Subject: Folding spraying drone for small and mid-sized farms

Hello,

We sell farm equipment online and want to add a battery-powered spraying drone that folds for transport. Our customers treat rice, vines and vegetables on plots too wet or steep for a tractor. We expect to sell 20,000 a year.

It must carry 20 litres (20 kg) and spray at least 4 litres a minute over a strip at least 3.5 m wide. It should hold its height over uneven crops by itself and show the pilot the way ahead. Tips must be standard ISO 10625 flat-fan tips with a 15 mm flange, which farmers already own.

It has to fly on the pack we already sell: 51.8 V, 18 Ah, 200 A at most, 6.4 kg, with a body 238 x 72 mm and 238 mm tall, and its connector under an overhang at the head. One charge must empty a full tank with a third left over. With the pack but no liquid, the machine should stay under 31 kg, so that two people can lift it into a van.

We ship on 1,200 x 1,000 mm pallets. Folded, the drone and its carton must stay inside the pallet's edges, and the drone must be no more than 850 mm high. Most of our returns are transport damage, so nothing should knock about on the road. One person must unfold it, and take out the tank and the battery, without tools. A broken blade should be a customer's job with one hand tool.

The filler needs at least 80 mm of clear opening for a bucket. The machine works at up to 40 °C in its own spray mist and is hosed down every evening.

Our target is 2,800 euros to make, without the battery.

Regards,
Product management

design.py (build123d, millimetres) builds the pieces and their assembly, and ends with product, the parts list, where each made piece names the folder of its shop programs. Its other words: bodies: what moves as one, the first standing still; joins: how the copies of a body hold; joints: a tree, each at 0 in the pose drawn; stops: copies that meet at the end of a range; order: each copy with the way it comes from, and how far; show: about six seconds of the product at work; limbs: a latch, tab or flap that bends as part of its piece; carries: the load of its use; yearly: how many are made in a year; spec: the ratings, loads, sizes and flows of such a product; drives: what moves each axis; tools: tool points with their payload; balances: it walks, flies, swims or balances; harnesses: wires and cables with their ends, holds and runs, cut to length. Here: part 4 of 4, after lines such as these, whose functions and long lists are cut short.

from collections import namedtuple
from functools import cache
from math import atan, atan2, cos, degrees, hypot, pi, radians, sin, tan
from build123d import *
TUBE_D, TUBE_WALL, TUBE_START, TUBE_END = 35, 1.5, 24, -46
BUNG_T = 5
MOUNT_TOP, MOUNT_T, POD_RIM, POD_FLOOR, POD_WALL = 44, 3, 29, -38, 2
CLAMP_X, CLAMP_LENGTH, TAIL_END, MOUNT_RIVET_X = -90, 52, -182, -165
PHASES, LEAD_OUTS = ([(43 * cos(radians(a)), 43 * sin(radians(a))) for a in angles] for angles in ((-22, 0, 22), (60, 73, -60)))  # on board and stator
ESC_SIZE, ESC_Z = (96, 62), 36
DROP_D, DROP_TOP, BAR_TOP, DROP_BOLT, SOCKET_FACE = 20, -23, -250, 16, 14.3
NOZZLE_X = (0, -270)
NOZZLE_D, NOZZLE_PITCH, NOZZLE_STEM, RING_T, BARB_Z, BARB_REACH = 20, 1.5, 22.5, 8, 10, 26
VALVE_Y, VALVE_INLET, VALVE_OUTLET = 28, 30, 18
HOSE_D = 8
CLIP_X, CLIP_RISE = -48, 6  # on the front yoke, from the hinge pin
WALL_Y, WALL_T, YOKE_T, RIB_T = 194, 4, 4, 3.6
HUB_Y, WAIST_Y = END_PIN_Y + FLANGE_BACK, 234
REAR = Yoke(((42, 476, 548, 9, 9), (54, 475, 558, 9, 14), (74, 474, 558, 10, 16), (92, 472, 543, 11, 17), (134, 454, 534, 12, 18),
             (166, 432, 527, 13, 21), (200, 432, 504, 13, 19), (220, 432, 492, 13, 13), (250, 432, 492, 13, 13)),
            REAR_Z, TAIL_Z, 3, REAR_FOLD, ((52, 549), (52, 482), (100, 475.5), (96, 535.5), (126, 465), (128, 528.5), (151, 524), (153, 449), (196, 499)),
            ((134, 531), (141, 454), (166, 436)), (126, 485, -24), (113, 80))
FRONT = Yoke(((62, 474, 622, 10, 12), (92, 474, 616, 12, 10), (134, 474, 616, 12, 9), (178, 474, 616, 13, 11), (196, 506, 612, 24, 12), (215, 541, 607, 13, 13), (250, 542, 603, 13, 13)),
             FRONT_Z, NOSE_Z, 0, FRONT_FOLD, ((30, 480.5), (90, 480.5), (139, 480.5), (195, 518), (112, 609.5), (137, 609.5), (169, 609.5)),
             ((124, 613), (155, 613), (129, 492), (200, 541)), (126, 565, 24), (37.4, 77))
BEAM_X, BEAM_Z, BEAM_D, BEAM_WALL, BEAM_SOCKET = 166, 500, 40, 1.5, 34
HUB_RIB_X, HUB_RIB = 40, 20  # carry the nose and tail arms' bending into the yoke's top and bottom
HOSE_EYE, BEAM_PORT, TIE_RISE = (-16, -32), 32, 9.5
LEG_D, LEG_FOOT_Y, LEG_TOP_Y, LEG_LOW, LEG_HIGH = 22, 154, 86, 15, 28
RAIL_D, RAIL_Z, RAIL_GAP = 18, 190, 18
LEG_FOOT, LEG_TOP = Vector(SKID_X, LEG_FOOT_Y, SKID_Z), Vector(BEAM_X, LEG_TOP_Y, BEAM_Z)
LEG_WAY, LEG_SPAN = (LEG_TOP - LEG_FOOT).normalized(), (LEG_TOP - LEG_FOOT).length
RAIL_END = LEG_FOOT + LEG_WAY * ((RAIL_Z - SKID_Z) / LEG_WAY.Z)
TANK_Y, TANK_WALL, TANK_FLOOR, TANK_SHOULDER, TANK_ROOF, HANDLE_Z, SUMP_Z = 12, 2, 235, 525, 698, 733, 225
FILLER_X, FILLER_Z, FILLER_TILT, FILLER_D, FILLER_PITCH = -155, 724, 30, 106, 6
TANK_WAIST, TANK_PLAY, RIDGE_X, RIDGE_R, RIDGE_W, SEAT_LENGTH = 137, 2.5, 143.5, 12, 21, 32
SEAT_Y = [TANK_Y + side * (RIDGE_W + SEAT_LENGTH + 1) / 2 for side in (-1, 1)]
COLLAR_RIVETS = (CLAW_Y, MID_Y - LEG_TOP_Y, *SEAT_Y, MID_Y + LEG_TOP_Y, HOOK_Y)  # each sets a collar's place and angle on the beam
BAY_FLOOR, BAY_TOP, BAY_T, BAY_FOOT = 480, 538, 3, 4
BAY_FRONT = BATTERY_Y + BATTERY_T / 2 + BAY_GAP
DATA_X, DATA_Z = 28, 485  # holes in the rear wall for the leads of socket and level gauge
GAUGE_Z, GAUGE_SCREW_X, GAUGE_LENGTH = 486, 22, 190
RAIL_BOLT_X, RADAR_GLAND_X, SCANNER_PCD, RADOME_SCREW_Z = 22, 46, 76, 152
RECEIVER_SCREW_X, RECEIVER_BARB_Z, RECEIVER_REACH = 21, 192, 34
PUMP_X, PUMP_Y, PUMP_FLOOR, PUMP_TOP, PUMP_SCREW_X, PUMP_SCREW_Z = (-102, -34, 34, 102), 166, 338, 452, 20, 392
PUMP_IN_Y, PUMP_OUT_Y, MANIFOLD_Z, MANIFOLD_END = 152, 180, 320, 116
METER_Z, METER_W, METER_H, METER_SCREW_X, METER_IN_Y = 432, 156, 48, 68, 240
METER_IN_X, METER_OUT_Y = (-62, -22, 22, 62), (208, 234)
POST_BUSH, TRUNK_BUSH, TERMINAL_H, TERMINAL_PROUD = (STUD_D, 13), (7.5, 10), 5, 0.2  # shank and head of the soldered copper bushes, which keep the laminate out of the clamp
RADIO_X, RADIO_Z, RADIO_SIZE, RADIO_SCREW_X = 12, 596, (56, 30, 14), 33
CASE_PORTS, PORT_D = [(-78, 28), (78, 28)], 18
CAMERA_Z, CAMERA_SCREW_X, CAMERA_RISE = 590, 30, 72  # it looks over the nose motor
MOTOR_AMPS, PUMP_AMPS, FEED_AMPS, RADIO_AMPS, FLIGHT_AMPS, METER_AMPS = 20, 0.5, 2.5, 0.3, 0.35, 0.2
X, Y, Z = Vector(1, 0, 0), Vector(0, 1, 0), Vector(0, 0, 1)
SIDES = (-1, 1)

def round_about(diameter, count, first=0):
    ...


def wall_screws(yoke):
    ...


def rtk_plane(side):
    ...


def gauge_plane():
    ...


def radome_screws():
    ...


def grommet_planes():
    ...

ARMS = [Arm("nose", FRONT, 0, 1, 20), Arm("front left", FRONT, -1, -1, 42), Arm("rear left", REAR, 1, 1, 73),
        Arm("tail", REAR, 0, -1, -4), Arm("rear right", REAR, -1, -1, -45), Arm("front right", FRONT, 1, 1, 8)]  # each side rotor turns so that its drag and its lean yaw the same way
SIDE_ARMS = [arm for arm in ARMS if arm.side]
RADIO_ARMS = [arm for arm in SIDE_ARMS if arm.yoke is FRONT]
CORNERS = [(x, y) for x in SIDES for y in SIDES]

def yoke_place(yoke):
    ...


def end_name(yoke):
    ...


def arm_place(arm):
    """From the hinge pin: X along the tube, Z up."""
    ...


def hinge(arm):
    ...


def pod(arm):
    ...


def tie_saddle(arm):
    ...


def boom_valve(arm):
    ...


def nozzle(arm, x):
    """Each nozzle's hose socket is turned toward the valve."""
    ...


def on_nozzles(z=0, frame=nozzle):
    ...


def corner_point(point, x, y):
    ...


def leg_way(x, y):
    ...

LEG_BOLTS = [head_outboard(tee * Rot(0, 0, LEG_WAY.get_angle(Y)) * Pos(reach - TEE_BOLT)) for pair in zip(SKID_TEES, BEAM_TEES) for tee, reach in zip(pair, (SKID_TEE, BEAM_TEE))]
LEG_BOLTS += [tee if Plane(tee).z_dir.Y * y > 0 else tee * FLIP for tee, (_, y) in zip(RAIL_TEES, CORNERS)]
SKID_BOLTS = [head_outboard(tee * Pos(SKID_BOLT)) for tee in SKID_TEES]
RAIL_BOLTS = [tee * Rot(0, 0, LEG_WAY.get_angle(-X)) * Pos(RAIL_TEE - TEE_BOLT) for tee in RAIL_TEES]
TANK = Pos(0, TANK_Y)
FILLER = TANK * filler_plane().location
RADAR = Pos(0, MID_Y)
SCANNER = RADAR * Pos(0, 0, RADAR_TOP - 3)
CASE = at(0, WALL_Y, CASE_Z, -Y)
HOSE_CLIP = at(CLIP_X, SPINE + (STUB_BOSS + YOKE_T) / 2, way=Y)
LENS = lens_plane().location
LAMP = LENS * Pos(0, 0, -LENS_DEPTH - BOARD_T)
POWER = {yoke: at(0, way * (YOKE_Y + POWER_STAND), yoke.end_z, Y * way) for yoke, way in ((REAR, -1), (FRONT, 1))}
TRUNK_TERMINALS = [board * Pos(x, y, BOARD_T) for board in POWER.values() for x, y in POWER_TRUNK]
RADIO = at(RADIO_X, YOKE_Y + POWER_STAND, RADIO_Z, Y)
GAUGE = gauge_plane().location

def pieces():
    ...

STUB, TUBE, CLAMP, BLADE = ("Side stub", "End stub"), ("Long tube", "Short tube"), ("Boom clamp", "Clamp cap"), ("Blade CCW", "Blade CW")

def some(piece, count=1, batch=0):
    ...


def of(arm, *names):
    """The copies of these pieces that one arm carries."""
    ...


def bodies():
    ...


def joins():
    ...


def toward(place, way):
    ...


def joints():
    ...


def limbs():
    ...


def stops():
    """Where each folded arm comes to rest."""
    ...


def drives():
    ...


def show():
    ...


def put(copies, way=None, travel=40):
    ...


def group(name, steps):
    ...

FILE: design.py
def arm_steps(arm):
    """One arm with its hinge, motor, pod and boom, as groups built at the bench."""
    name, out, up, pin = arm.name, toward(pod(arm), X), toward(pod(arm), Z), toward(hinge(arm), Z)
    across, lamp = toward(pod(arm), Y), toward(pod(arm) * LENS, -Z)

    def fit(way, travel, *names):
        return [put(of(arm, name), way, travel) for name in names]

    bearings = list(zip(of(arm, "Bearing outer"), of(arm, "Bearing inner")))
    bell = group(f"{name} bell", [put(of(arm, "Bell")), *fit(up, 60, "Motor shaft"), *fit(-up, 50, "Flux ring", "Magnet set")])
    motor = group(f"{name} motor", [put(of(arm, "Motor base")), put(list(bearings[0]), -up), *fit(-up, 30, "Bearing spacer", "Shaft spacer"), put(list(bearings[1]), -up), *fit(up, 30, "Stator"),
                                    put(f"@{name} bell", up, 50), *fit(-up, 20, "Retainer washer", "Retainer screw")])
    cover = group(f"{name} cover", [put(of(arm, "Pod cover")), *({"put": of(arm, piece), "path": [list(lamp * 15), list(up * 90)]} for piece in ("Lamp lens", "Lamp board", "Lamp screw")),
                                    *fit(-up, 20, "Rod antenna", "Pod plug"), *fit(up, 80, "Antenna nut", "Pod vent")])
    steps = [put(of(arm, "Arm root")), *(put(bush, pin * way, 20) for bush, way in zip(of(arm, "Hinge bush"), (1, -1))), put(of(arm, *TUBE), out, 70),
             put(of(arm, *STUB), -out, 80), *fit(pin, 60, "Hinge pin"), *fit(out, 90, "Fold buffer"), *fit(out, 660, "Lock ring", "Lock sleeve", "Tube bung", "Pod boot"),
             *fit(up, 50, "Motor mount"), put(of(arm, *CLAMP), -up),
             *fit(-up, 70, "Clamp screw"), *fit(up, 40, "Mount rivet"), put(f"@{name} motor", up), *fit(-up, 70, "Motor screw", "Lead bung", "Heat pad"),
             {"put": of(arm, "Speed controller"), "path": [list(-up * 8), list(out * 6), list(-up * 70)]}, *fit(-up, 70, "Controller screw", "Pod gasket"),
             put(f"@{name} cover", -up, 80), *fit(-up, 90, "Pod screw")]
    if arm.side:
        steps += [*fit(-up, 40, "Drop tube", "Crossbar"), *fit(across, 50, "Drop bolt"), *fit(-across, 20, "Drop nut"), *fit(across * arm.side, 30, "Boom valve"),
                  *fit(-across * arm.side, 50, "Valve bolt"), *fit(up, 40, "Nozzle body"), *fit(-up, 40, "Nozzle gasket", "Nozzle tip", "Tip holder", "Nozzle cap")]
    return [bell, motor, cover, group(f"{name} arm", steps)]


def yoke_steps(yoke, batch):
    """A wall with its electrics, and the yoke with its three arms."""
    name, out, arms = end_name(yoke), toward(yoke_place(yoke), Y), [arm for arm in ARMS if arm.yoke is yoke]
    board = group(f"{name} board", [put(some("Power board", 1, batch)), put(some("Trunk terminal", 2, batch) + some("Post bush", 2 * (yoke is REAR)), out)])
    wall = [put(f"{name} wall-1"), put(f"@{name} board", out), put(some("Power screw", 4, batch), out), put(some("Trunk bung", 1, batch), out),
            *(put(of(arm, "Tie saddle"), out) for arm in arms)]
    steps = [put(f"{name} yoke-1")]
    if yoke is REAR:
        wall[1:1] = [put("Battery socket-1", -out), put(some("Socket screw", 4), out)]
        wall += [put(some(piece, count), out) for piece, count in (("Terminal washer", 2), ("Terminal screw", 2), ("Bay nut", 4))]
    else:
        wall += [put("Avionics case-1", -out), put(some("Case screw", 4), out), put(some("Grommet", 6), -Z, 10), put("Spray board-1", -out), put(some("Board screw", 4), -out),
                 put("@flight board", -out), put(some("Damper screw", 4), -out), put("Heat pad-7", out), put("Radio unit-1", out), put(some("Radio screw", 2), out),
                 put("Pump plate-1", -out), put(some("Plate screw", 4), -out), put(some("Plate washer", 4), out), put(some("Plate nut", 4), out)]
        steps += [put(some("Hose clip", 2), out), put("Camera-1", out), put(some("Camera screw", 2), -out, 60), put(some("Satellite antenna", 2), rtk_plane(1).z_dir),
                  {"put": some("Satellite nut", 2), "path": [list(rtk_plane(1).z_dir * -12), list(-out * 40)]}]
    for arm in arms:
        along, spine = toward(hinge(arm), X), toward(hinge(arm), Y)
        steps += [put(of(arm, "Stub bush"), spine), put(of(arm, "Flange bush"), -along, 50), put(f"@{arm.name} arm", along, 90),
                  put(of(arm, "Stub screw"), spine), put(of(arm, "Flange bolt"), along), put(of(arm, "Flange nut"), -along, 50)]
    return [*(step for arm in arms for step in arm_steps(arm)), board, group(f"{name} wall", wall), group(f"{name} end", steps)]


def bolted(name, places, numbers):
    return [put(f"{name} {piece}-{k + 1}", toward(places[k], way), 45) for k in numbers for piece, way in (("bolt", Z), ("nut", -Z))]


def gear_steps():
    """Four legs with their tees, then each side of the frame."""
    steps = []
    for k, corner in enumerate(CORNERS):
        way, number = leg_way(*corner), k + 1
        steps.append(group(f"leg {number}", [put(f"Leg-{number}"), put(f"Rail tee-{number}", -way, 210), put(f"Skid tee-{number}", -way, 60), put(f"Beam tee-{number}", way, 60),
                                             *bolted("Leg", LEG_BOLTS, (2 * k, 2 * k + 1, 8 + k))]))
    for k, name in enumerate(("left side", "right side")):
        ends = list(zip((2 * k + 1, 2 * k + 2), (-Y, Y)))
        steps.append(group(name, [put(f"Beam-{k + 1}"), *(put(f"Tank seat-{n}", way, 220) for n, way in ends), *(put(f"@leg {n}", way, 160) for n, way in ends),
                                  put(f"Arm claw-{k + 1}", -Y, 90), put(f"Arm hook-{k + 1}", Y, 90), put(some("Collar rivet", len(COLLAR_RIVETS), k), X * SIDES[k]),
                                  put(f"Skid-{k + 1}", Y, 520), *bolted("Skid", SKID_BOLTS, (2 * k, 2 * k + 1)),
                                  *(put(f"Skid foot-{n}", way, 60) for n, way in ends)]))
    return steps


def propeller_steps(arm):
    up, washers = toward(pod(arm), Z), of(arm, "Blade washer")
    return [put(copies, up) for copies in (of(arm, "Hub"), of(arm, "Hub screw"), of(arm, "Blade bush"), washers[::2], of(arm, *BLADE), washers[1::2],
                                           of(arm, "Blade spring"), of(arm, "Hub plate"), of(arm, "Blade bolt"))]


def order():
    filler, rear_screws = toward(FILLER, Z), some("Wall screw", len(wall_screws(REAR)))
    past_beams = [{"put": [copy for copy, (_, z) in zip(rear_screws, wall_screws(REAR)) if (z - BEAM_Z) * way > 0], "path": [list(Y * 30), list(Z * way * 120)]} for way in SIDES]
    front_screws = some("Wall screw", len(rear_screws) + len(wall_screws(FRONT)))[len(rear_screws):]
    radar = group("radar", [put("Radar base-1"), put(["Scanner drive-1", "Scanner antenna-1"], -Z), put(some("Scanner screw", 3), Z), put("Radome gasket-1", -Z, 120), put("Radome-1", -Z, 120),
                            *(put(copy, on.z_dir) for copy, on in zip(some("Radome screw", 4), radome_screws()))])
    bracket = group("bracket", [put("Radar bracket-1"), put("Receiver-1", Z), put(some("Receiver screw", 2), -Z), put("@radar", -Z), put(some("Radar screw", 4), Z)])
    cap = group("cap", [put("Tank cap-1"), put("Cap seal-1", -filler), put("Vent valve-1", filler)])
    tank = group("tank", [put("Tank-1"), put("Outlet valve-1", -Z), put("Outlet ring-1", -Z), put(some("Tank foot", 4), -Z), put("@cap", filler, 4 * FILLER_PITCH) | {"lead": FILLER_PITCH, "at": list(FILLER.position)}])
    flight = group("flight board", [put("Flight board-1"), put(some("Board damper", 4), -Y, 10)])
    bay = group("bay", [put("Battery bay-1"), put("Level gauge-1", Y), put(some("Gauge screw", 2), -gauge_plane().z_dir, 120)])
    lid = group("lid", [put("Avionics lid-1"), put("Case vent-1", Y)])
    lugs = [put(copies, Y * side) for k, side in enumerate(SIDES) for copies in (some("Terminal washer", 2, k + 1), some("Trunk screw", 2, k))]
    return [*gear_steps(), flight, *yoke_steps(REAR, 0), *yoke_steps(FRONT, 1), radar, bracket, cap, tank, bay, lid,
            put("@left side"), put(some("Rail", 2), X), put(some("Arm strap", 2), X, 300), put("@right side", X, 60), *bolted("Rail", RAIL_BOLTS, range(4)),
            put("@Rear wall", -Y, 60), put("@Front wall", Y, 60), *(put(some("Beam rivet", 2, k), X * side) for k, side in enumerate(SIDES)),
            *lugs, put("@Rear end", -Y, 60), *past_beams, {"put": ["@bay"], "path": [list(Y * 40), list(Z * 330)]}, put(some("Bay screw", 4), Y),
            put("@Front end", Y, 60), put(front_screws[4:], -Y, 32),
            {"put": front_screws[:4], "path": [list(-Y * 30), list(-Z * 200)]}, put(some("Jaw liner", 4), Y, 18),
            put("Flow meter-1", Y), put(some("Meter screw", 2), -Y), *(put([f"Pump-{k}", f"Pump rotor-{k}"], -Y) for k in (1, 2, 3, 4)), put(some("Pump screw", 8), Y),
            put("Manifold-1", -Z), *(put(plug, X * side, 15) for plug, side in zip(some("Manifold plug", 2), SIDES)),
            put("@bracket", -Z), put(some("Bracket bolt", 4), Z), put(some("Bracket nut", 4), -Z),
            put("Avionics gasket-1", -Y), put("@lid", -Y), put(some("Lid screw", 4), -Y), put("@tank", Z, 450), put("Battery-1", Z, 260),
            *(step for arm in ARMS for step in propeller_steps(arm))]


# Wiring and hoses
# VBAT, 51.8 V from the battery (switch and fuse in the pack; 120 A in a laden hover, 200 A at most): socket, rear power board, trunk, front power board.
#   The pack reports current, cells and heat on the bus. Any rotor may take its peak; the flight controller holds the pack's whole current, with pumps, radar and radio, to 200 A.
#   Each power board feeds three speed controllers (40 A each) through the arm harnesses, and each controller its motor through three phase leads.
#   The front one also feeds the spray board over a 5 A fuse; that drives the four pumps (0.5 A each) and the radar (0.35 A) through their leads.
#   Over a 1 A fuse, the front one feeds the radio unit (0.3 A) and the rear one the level gauge.
# 12 V, 0.1 A, made on each speed controller: gate drivers and arm lamp.
# 5 V, 1 A, made on the spray board: flight board (0.35 A) and, over a fast 0.375 A fuse, the flow meter (0.2 A). 3.3 V is made on each board.
# 5 V, twice 1 A, made in the radio unit: camera (0.6 A), and a second supply for the flight board.
# One CAN bus at 500 kbit/s joins flight board, spray board, battery, level gauge, flow meter, radar, radio unit and speed controllers.
#   The motors stop by radio command, which reaches the flight board on a line of its own and on the bus; the battery's button cuts all.
# The tube bungs, both ports and the grommets of the avionics case, and the screw terminals and the backs of the plugs in the yokes, are potted with silicone; the potting is not drawn

CAN = [("CANH", 2, "white"), ("CANL", 3, "blue")]
HOSE_TIES = {FRONT: ((215, 90), (420, 80)), REAR: ((160, 25), (420, 80))}  # from the hinge pin, and outward from under the tube
IN_BEAM = ["rear", 2 * WALL_Y + 6, "front"]
HOSE_DROP = TUBE_D / 2 + HOSE_D / 2 + 0.3


def xyz(place, *point):
    return [round(v, 2) for v in (place * Pos(*point)).position]


def heading(place, *way):
    return [round(v, 4) for v in toward(place, Vector(*way).normalized())]


def port(copy, place, point, way, by="lead"):
    return {"on": copy, "by": by, "at": xyz(place, point), "out": heading(place, way)}


def socket(board, ref, **words):
    return {"board": board, "ref": ref, **words}


def hold(place, point, way, **words):
    return {"at": xyz(place, point), "along": heading(place, way), **words}


def strands(first, second, gauge, *cores):
    """Wires from pin to like pin: (net, pin, colour) or (net, pin, colour, amps)."""
    return [[net, f"{first}.{pin}", f"{second}.{pin}", f"{gauge} {colour}", *amps] for net, pin, colour, *amps in cores]


def lead(name, after, first, second, way, holds=None, **content):
    """One run between two ends."""
    run = {"via": ["a", *way, "b"]} | ({"cover": content.pop("cover")} if "cover" in content else {})
    return {"name": name, "after": after, "ends": {"a": first, "b": second}, "holds": holds or {}, "runs": [run], **content}


def coax(first="a", second="b"):
    return [{"kind": "coax", "d": 1.4, "from": first, "to": second}]


def bus_pair(first, second):
    return [{"kind": "2x0.14 twisted pair, silicone", "d": 2.6, "from": first, "to": second, "cores": [[net, str(pin), str(pin), colour] for net, pin, colour in CAN]}]


def hose(colour="black", d=HOSE_D):
    return [{"kind": f"{colour} PU hose {d}x{d - 3}", "d": d, "from": "a", "to": "b"}]


def through_port(side, x=0, z=0):
    """From the avionics case through the front wall into the yoke."""
    u, v = CASE_PORTS[side > 0]
    return [xyz(CASE, u + x, v + z, depth) for depth in (10, -10)]


def arm_harness(arm):
    """Supply and bus from the power board, past the hinge pin and through the tube; on the front arms also the radio's coax."""
    board, (controller,), (bung,) = f"Power board-{1 + (arm.yoke is FRONT)}", of(arm, "Speed controller"), of(arm, "Tube bung")
    side = arm.side if arm.yoke is FRONT else -arm.side
    on_board, closing = POWER[arm.yoke], {"after": f"@{end_name(arm.yoke)} wall"}  # plugged and tied just before the yoke is pushed home
    fork = hold(tie_saddle(arm), (0, 0, TIE_RISE + 5.5), X, tie=of(arm, "Tie saddle")[0], **closing) if side else hold(hinge(arm), (-22, -4, 0), (1, -0.25, 0))
    past_pin = [xyz(hinge(arm), 0, -9, 0), xyz(hinge(arm), 32, -2, 0)]
    if side:
        supply, bus, inside = [41 if arm.yoke is FRONT else 44], [88, xyz(on_board, side * 78, -9, 19)], [712, xyz(hinge(arm), -38, -1, 0), *past_pin]
    else:  # a loose coil in the tube pays out 70, so that a hand reaches the plugs behind the open yoke
        supply, bus, inside = [24], [45], [456, *past_pin, *(xyz(hinge(arm), 70 + 22 * k, y, z) for k, (y, z) in enumerate(round_about(20, 4) * 3))]
    harness = {
        "name": f"{arm.name} arm", "after": of(arm, "Heat pad")[0],  # soldered to the controller before that is laid in
        "ends": {"supply": socket(board, f"J{2 + side}", **closing), "bus": socket(board, f"J{5 + side}", keyed="tied to its supply plug", **closing), "pads": socket(controller, "J1"), "command": socket(controller, "J2")},
        "holds": {"fork": fork, "mouth": hold(pod(arm), (TUBE_END - BUNG_T / 2, 0, 0), X, by=bung)},
        "runs": [["supply", *supply, "fork"], ["bus", *bus, "fork"],
                 {"via": ["fork", *inside, "mouth"], "cover": "braid"},
                 ["mouth", 54, "pads"], ["mouth", 48, "command"]],
        "wires": [["VBAT", "supply.2", "pads.1", "AWG12 silicone red", MOTOR_AMPS], ["GND", "supply.1", "pads.2", "AWG12 silicone black", MOTOR_AMPS]],
        "cables": bus_pair("bus", "command")}
    if arm in RADIO_ARMS:
        x, leaves, way = (-20, [-1, 0, 0], [138, [-48, 221, 600]]) if side < 0 else (0, [0, 0, -1], [135, [HUB_RIB_X, 213, 573]])
        harness["ends"] |= {"radio": port("Radio unit-1", RADIO, (x, 9, RADIO_SIZE[2]), Z, "U.FL") | {"exit": leaves},
                            "aerial": port(*of(arm, "Rod antenna"), pod(arm), (0, 0, POD_FLOOR + 8), Z)}
        harness["runs"] += [["radio", *way, [side * 95, 222, 574], "fork"], ["mouth", 96, "aerial"]]
        harness["cables"] += coax("radio", "aerial")
    return harness


def pod_leads(arm):
    (controller,), (stator,), after = of(arm, "Speed controller"), of(arm, "Stator"), of(arm, "Heat pad")[0]
    phases = [lead(f"{arm.name} phase {leg}", after, socket(controller, f"J{4 + k}"), port(stator, pod(arm), (u, v, MOUNT_TOP - MOUNT_T), -Z), [length, xyz(pod(arm), (x + u) / 2, (v - y) / 2, ESC_Z - length / 3)],
                   wires=strands("a", "b", "AWG12 silicone", (f"PHASE_{leg}", 1, "black", MOTOR_AMPS)))
              for k, (leg, (x, y), (u, v), length) in enumerate(zip("ABC", PHASES, LEAD_OUTS, (60, 94, 60)))]
    return phases + [lead(f"{arm.name} lamp", of(arm, "Lamp screw")[0], socket(*of(arm, "Lamp board"), "J1", out=heading(pod(arm) * LAMP, -Z)), socket(controller, "J3"),
                          [110, xyz(pod(arm), 14, -8, -24), xyz(pod(arm), 12, -24, -6)], wires=strands("a", "b", "AWG26 silicone", ("+12V", 1, "red", 0.02), ("LAMP", 2, "black", 0.02)))]


def through_beam(side, x, grips):
    """The holds in both walls, and the points at which a lead turns toward them from the power boards."""
    holds = {name: hold(Pos(), (side * x, y * (WALL_Y + WALL_T / 2), BEAM_Z), Y, **grip) for name, y, grip in zip(("rear", "front"), SIDES, grips)}
    return holds, {name: [side * (BEAM_X - 45), y * 222, BEAM_Z + 10] for name, y in zip(holds, SIDES)}


def trunk():
    """A heavy pair through the right beam, with a ring lug at each terminal."""
    holds, turns = through_beam(1, BEAM_X, [{"by": bung} for bung in some("Trunk bung", 2)])
    names = [f"{end} {pole}" for end in holds for pole in ("plus", "minus")]
    ends = {name: port(copy, place, (0, 0, TERMINAL_H), X, "ring M5") | {"row": heading(place, Z)} for name, copy, place in zip(names, some("Trunk terminal", 4), TRUNK_TERMINALS)}
    tails = [[name, length, turns[name.split()[0]], name.split()[0]] for name, length in zip(names, (125, 110, 125, 115))]
    wires = [[net, f"rear {pole}.1", f"front {pole}.1", f"AWG8 silicone {colour}", 3 * MOTOR_AMPS + FEED_AMPS + RADIO_AMPS] for net, pole, colour in (("VBAT", "plus", "red"), ("GND", "minus", "black"))]
    return {"name": "Trunk", "after": "Beam rivet-1", "ends": ends, "holds": holds, "runs": [IN_BEAM, *tails], "wires": wires}

def body_harnesses():
    rear, front, spray, flight, here = "Power board-1", "Power board-2", "Spray board-1", "Flight board-1", Pos()
    on_bay = {"after": "Bay screw-1"}
    in_walls, turns = through_beam(-1, BEAM_X - BEAM_PORT / 2 + 1.3, [{"by": "glue", "on": wall} for wall in ("Rear wall-1", "Front wall-1")])

    def out_of_case(k):
        return [xyz(CASE * grommet_planes()[k].location, 0, 0, z) for z in (-5, 5)]

    def unit(net, amps):
        return [(net, 1, "red", amps), *CAN, ("GND", 4, "black", amps)]

    listed = [
        trunk(),
        lead("Bus link", "Beam rivet-1", socket(rear, "J8", keyed="label"), socket(front, "J8", keyed="label"),
             [128, turns["rear"], *IN_BEAM, 130, turns["front"]], in_walls, cover="twisted", wires=strands("a", "b", "AWG26 silicone", *CAN)),
        lead("Avionics feed", "Board screw-1", socket(front, "J9"), socket(spray, "J7", keyed="pins at this end, sleeves at the other"), [170, xyz(POWER[FRONT], -28, -30, 26), xyz(POWER[FRONT], -42, -44, 7), xyz(POWER[FRONT], -64, -40, 12), *through_port(-1, 0, -5)[::-1], xyz(CASE, -76, 8, 36)],
             wires=strands("a", "b", "AWG20 silicone", ("GND", 1, "black", FEED_AMPS), ("FEED>VBAT", 2, "red", FEED_AMPS))),
        lead("Avionics bus", "Board screw-1", socket(front, "J10", keyed="label"), socket(spray, "J8", keyed="label"),
             [150, xyz(POWER[FRONT], -40, -34, 8), *through_port(-1, 5, 0)[::-1], xyz(CASE, -66, 10, 24)], cover="twisted", wires=strands("a", "b", "AWG26 silicone", *CAN)),
        lead("Flight link", "Damper screw-1", socket(spray, "J9", keyed="label"), socket(flight, "J1"), [45], wires=strands("a", "b", "AWG26 silicone", *unit("+5V>MAIN", FLIGHT_AMPS))),
        lead("Radio feed", "Radio screw-1", socket(front, "J7"), port("Radio unit-1", RADIO, (22, RADIO_SIZE[1] / 2, 8), Y), [70, [26, 231, 560]],
             cover="twisted", wires=strands("a", "b", "AWG26 silicone", *unit("AUX", RADIO_AMPS))),
        lead("Radio link", "Radio screw-1", socket(flight, "J2"), port("Radio unit-1", RADIO, (RADIO_SIZE[0] / 2, -8, 9), X), [125, xyz(CASE, 60, 18, 28), *through_port(1, -2, -4)],
             cover="sleeve", wires=strands("a", "b", "AWG28 silicone", ("SPARE", 1, "red", FLIGHT_AMPS), ("LINK_TX", 2, "white"), ("LINK_RX", 3, "blue"), ("STICKS", 4, "yellow"), ("GND", 5, "black", FLIGHT_AMPS))),
        lead("Camera lead", "Camera screw-1", port("Radio unit-1", RADIO, (-RADIO_SIZE[0] / 2, -8, 9), -X, "JST GH 6") | {"row": [0, 0, 1]}, port("Camera-1", here, (0, HUB_Y, CAMERA_Z), -Y),
             [135, [-52, 212, 606], [-28, 228, 596]], cover="twisted",
             wires=strands("a", "b", "AWG28 silicone", ("CAMERA", 1, "red", 0.6), ("TX+", 2, "white"), ("TX-", 3, "orange"), ("RX+", 4, "yellow"), ("RX-", 5, "green"), ("GND", 6, "black", 0.6))),
        lead("Battery data", "Terminal screw-1", socket(rear, "J10", fitted_in_place=True, keyed="label"), port("Battery socket-1", here, (-DATA_X, -WALL_Y, DATA_Z), -Y),
             [45, [-DATA_X, -212, DATA_Z]], cover="twisted", wires=strands("a", "b", "AWG26 silicone", *CAN)),
        lead("Gauge lead", "Terminal screw-1", socket(rear, "J7", fitted_in_place=True), port("Level gauge-1", GAUGE, (GAUGE_SCREW_X + 6, 0, 4), X, "M5 4") | on_bay,
             [145, [DATA_X, -212, DATA_Z], [DATA_X, -190, DATA_Z], [70, -176, 479], "under", 70, [132, -162, 480], "side", 70, [126, -88, GAUGE_Z], "front", 50],
             {name: hold(here, point, way, by="glue", on="Battery bay-1", **on_bay)
              for name, point, way in (("under", (112, -174.5, BAY_FLOOR - 2.2), X), ("side", (129.6, -125, GAUGE_Z), Y), ("front", (100, BAY_FRONT + BAY_T + 3.1, GAUGE_Z), -X))},
             cover="sleeve", wires=strands("a", "b", "AWG26 silicone", *unit("AUX", 0.01))),
        lead("Meter lead", "Meter screw-1", socket(spray, "J5", fitted_in_place=True, keyed="its own grommet"), port("Flow meter-1", here, (0, WALL_Y, METER_Z), -Y),
             [110, *out_of_case(2), [-3, 174, 455]], cover="sleeve", wires=strands("a", "b", "AWG26 silicone", *unit("METER", METER_AMPS))),
        lead("Radar lead", "Bracket nut-1", socket(spray, "J6", fitted_in_place=True), port("Scanner drive-1", SCANNER, (RADAR_GLAND_X, 0, 10), Z),
             [270, *out_of_case(3), [40, 134, 470], [150, 118, 445], "upper", 142, "lower", 125, "rail", 205, [60, 40, 200]],
             {name: hold(here, corner_point(LEG_FOOT + LEG_WAY * up + (Y - LEG_WAY * LEG_WAY.Y) * (LEG_D / 2 + 2.4), 1, 1), -LEG_WAY, tie="Leg-4") for name, up in (("upper", 390), ("lower", 246))}
             | {"rail": hold(RADAR, (130, RAIL_END.Y, RAIL_Z + RAIL_D / 2 + 2.3), -X, tie="Rail-2")},
             cover="sleeve", wires=strands("a", "b", "AWG24 silicone", *unit("RADAR", 0.35)))]
    for k, (x, grommet) in enumerate(zip(PUMP_X, (0, 1, 4, 5)), 1):
        listed.append(lead(f"Pump lead {k}", "Pump screw-1", socket(spray, f"J{k}", fitted_in_place=True, keyed="its own grommet"), port(f"Pump-{k}", here, (0.9 * x, PUMP_Y + 10, PUMP_TOP), Z),
                           [78, *out_of_case(grommet)], cover="sleeve",
                           wires=strands("a", "b", "AWG26 silicone", (f"PUMP_{k}", 1, "red", PUMP_AMPS), ("GND", 2, "black", PUMP_AMPS), (f"SPEED_{k}", 3, "white"), (f"TACHO_{k}", 4, "yellow"))))
    for k, side in enumerate(SIDES, 1):
        listed.append(lead(f"Satellite coax {k}", "Satellite nut-1", socket(flight, f"J{2 + k}", exit=[0, 0, 1]), port(f"Satellite antenna-{k}", rtk_plane(side).location, (0, 0, -10), -Z),
                           [150, *through_port(side, 0, 5), [side * 125, 220, 588]], cables=coax()))
    return listed


def arm_hoses(arm):
    """From the flow meter along the arm, down beside the drop tube to the valve, and on to both nozzles."""
    front, (tube,), (valve,), here = arm.yoke is FRONT, of(arm, *TUBE), of(arm, "Boom valve"), Pos()
    side, colour = (arm.side, "orange") if front else (-arm.side, "black")
    holds = {f"arm {k + 1}": hold(arm_place(arm) * Rot(arm.side * angle, 0, 0), (x, 0, -HOSE_DROP), X, tie=tube) for k, (x, angle) in enumerate(HOSE_TIES[arm.yoke])}
    (first, _), (second, _) = HOSE_TIES[arm.yoke]
    if front:
        holds["clip"] = hold(hinge(arm) * HOSE_CLIP, (0, 0, CLIP_RISE), X, by=of(arm, "Hose clip")[0])
        way = [190, [side * 118, 241, 500], "clip", 385, xyz(arm_place(arm), 70, side * 145, 8)]  # the bow pays out round the stub's tongue as the arm folds
    else:
        for k, (name, y) in enumerate(zip(("rear seat", "front seat"), SEAT_Y)):
            holds[name] = hold(here, (side * (BEAM_X + HOSE_EYE[0]), y, BEAM_Z + HOSE_EYE[1]), -Y, by=f"Tank seat-{2 + side + k}")
        way = [228, [side * 146, 180, 438], "front seat", RIDGE_W + SEAT_LENGTH + 1, "rear seat", 385, [side * 147, -120, 464], [side * 225, -215, 410]]
    way += ["arm 1", second - first - 2, "arm 2", 335, xyz(pod(arm), -140, arm.side * 30, -12), xyz(pod(arm), -70, arm.side * 44, -105)]
    listed = [lead(f"{arm.name} hose", "Lid screw-1", port("Flow meter-1", here, (side * (METER_W / 2 + 10), METER_OUT_Y[front], METER_Z), X * side, "fitting"),
                   port(valve, boom_valve(arm), (0, VALVE_Y, VALVE_INLET), Z, "fitting"), way, holds, cables=hose(colour))]
    for x, body, out, name, length in zip(NOZZLE_X, of(arm, "Nozzle body"), (1, -1), ("outer", "inner"), (52.5, 140)):
        listed.append(lead(f"{arm.name} {name} nozzle hose", of(arm, "Nozzle cap")[0], port(valve, pod(arm), (CLAMP_X + out * VALVE_OUTLET, arm.side * VALVE_Y, BAR_TOP + BARB_Z), X * out, "fitting"),
                           port(body, nozzle(arm, x), (BARB_REACH, 0, BARB_Z), X, "fitting"), [length], cables=hose(colour)))
    return listed


def pump_hoses():
    here = Pos()
    suction = lead("Suction hose", "Bracket nut-1", port("Receiver-1", TANK, (0, RECEIVER_REACH, RECEIVER_BARB_Z), Y, "fitting"),
                   port("Manifold-1", here, (0, PUMP_IN_Y, MANIFOLD_Z - 24), -Z, "fitting"), [170, [0, 122, 220]], cables=hose(d=12))
    return [suction] + [lead(f"Pump hose {k}", "Manifold-1", port(f"Pump-{k}", here, (x, PUMP_OUT_Y, PUMP_FLOOR - 10), -Z, "fitting"),
                             port("Flow meter-1", here, (inlet, METER_IN_Y, METER_Z - METER_H / 2 - 10), -Z, "fitting"), [185, [(x + inlet) / 2, 214, 292]], cables=hose())
                        for k, (x, inlet) in enumerate(zip(PUMP_X, METER_IN_X), 1)]


def harnesses():
    return [*(harness for arm in ARMS for harness in (arm_harness(arm), *pod_leads(arm))), *body_harnesses(), *pump_hoses(), *(run for arm in SIDE_ARMS for run in arm_hoses(arm))]


def flows():
    """From the vented tank to the suction hose, and through one nozzle."""
    jet = on_nozzles()[0]
    return [{"of": "water", "bar": 0.05, "in": xyz(FILLER, 0, 0, -10), "out": xyz(TANK, 0, RECEIVER_REACH - 2, RECEIVER_BARB_Z), "bore": 3},
            {"of": "water", "bar": 4, "in": xyz(jet, BARB_REACH - 2, 0, BARB_Z), "out": xyz(jet, 0, 0, -NOZZLE_STEM - 9), "bore": 0.8}]


product = {
    "name": "Six-rotor folding crop sprayer, 20 litres",
    "yearly": 20000,
    "pieces": pieces(),
    "bodies": bodies(),
    "joins": joins(),
    "joints": joints(),
    "limbs": limbs(),
    "stops": stops(),
    "drives": drives(),
    "tools": [{"on": "Tank-1", "at": [0, TANK_Y, 480], "payload_kg": 20}],
    "balances": True,
    "harnesses": harnesses(),
    "order": order(),
    "show": show(),
    "carries": [{"on": ["Tank-1"], "newtons": 200}],
    "spec": {"grams": 27700, "volts": 51.8, "flows": flows()},  # 21.3 kg empty, with a battery of 6.4 kg
}
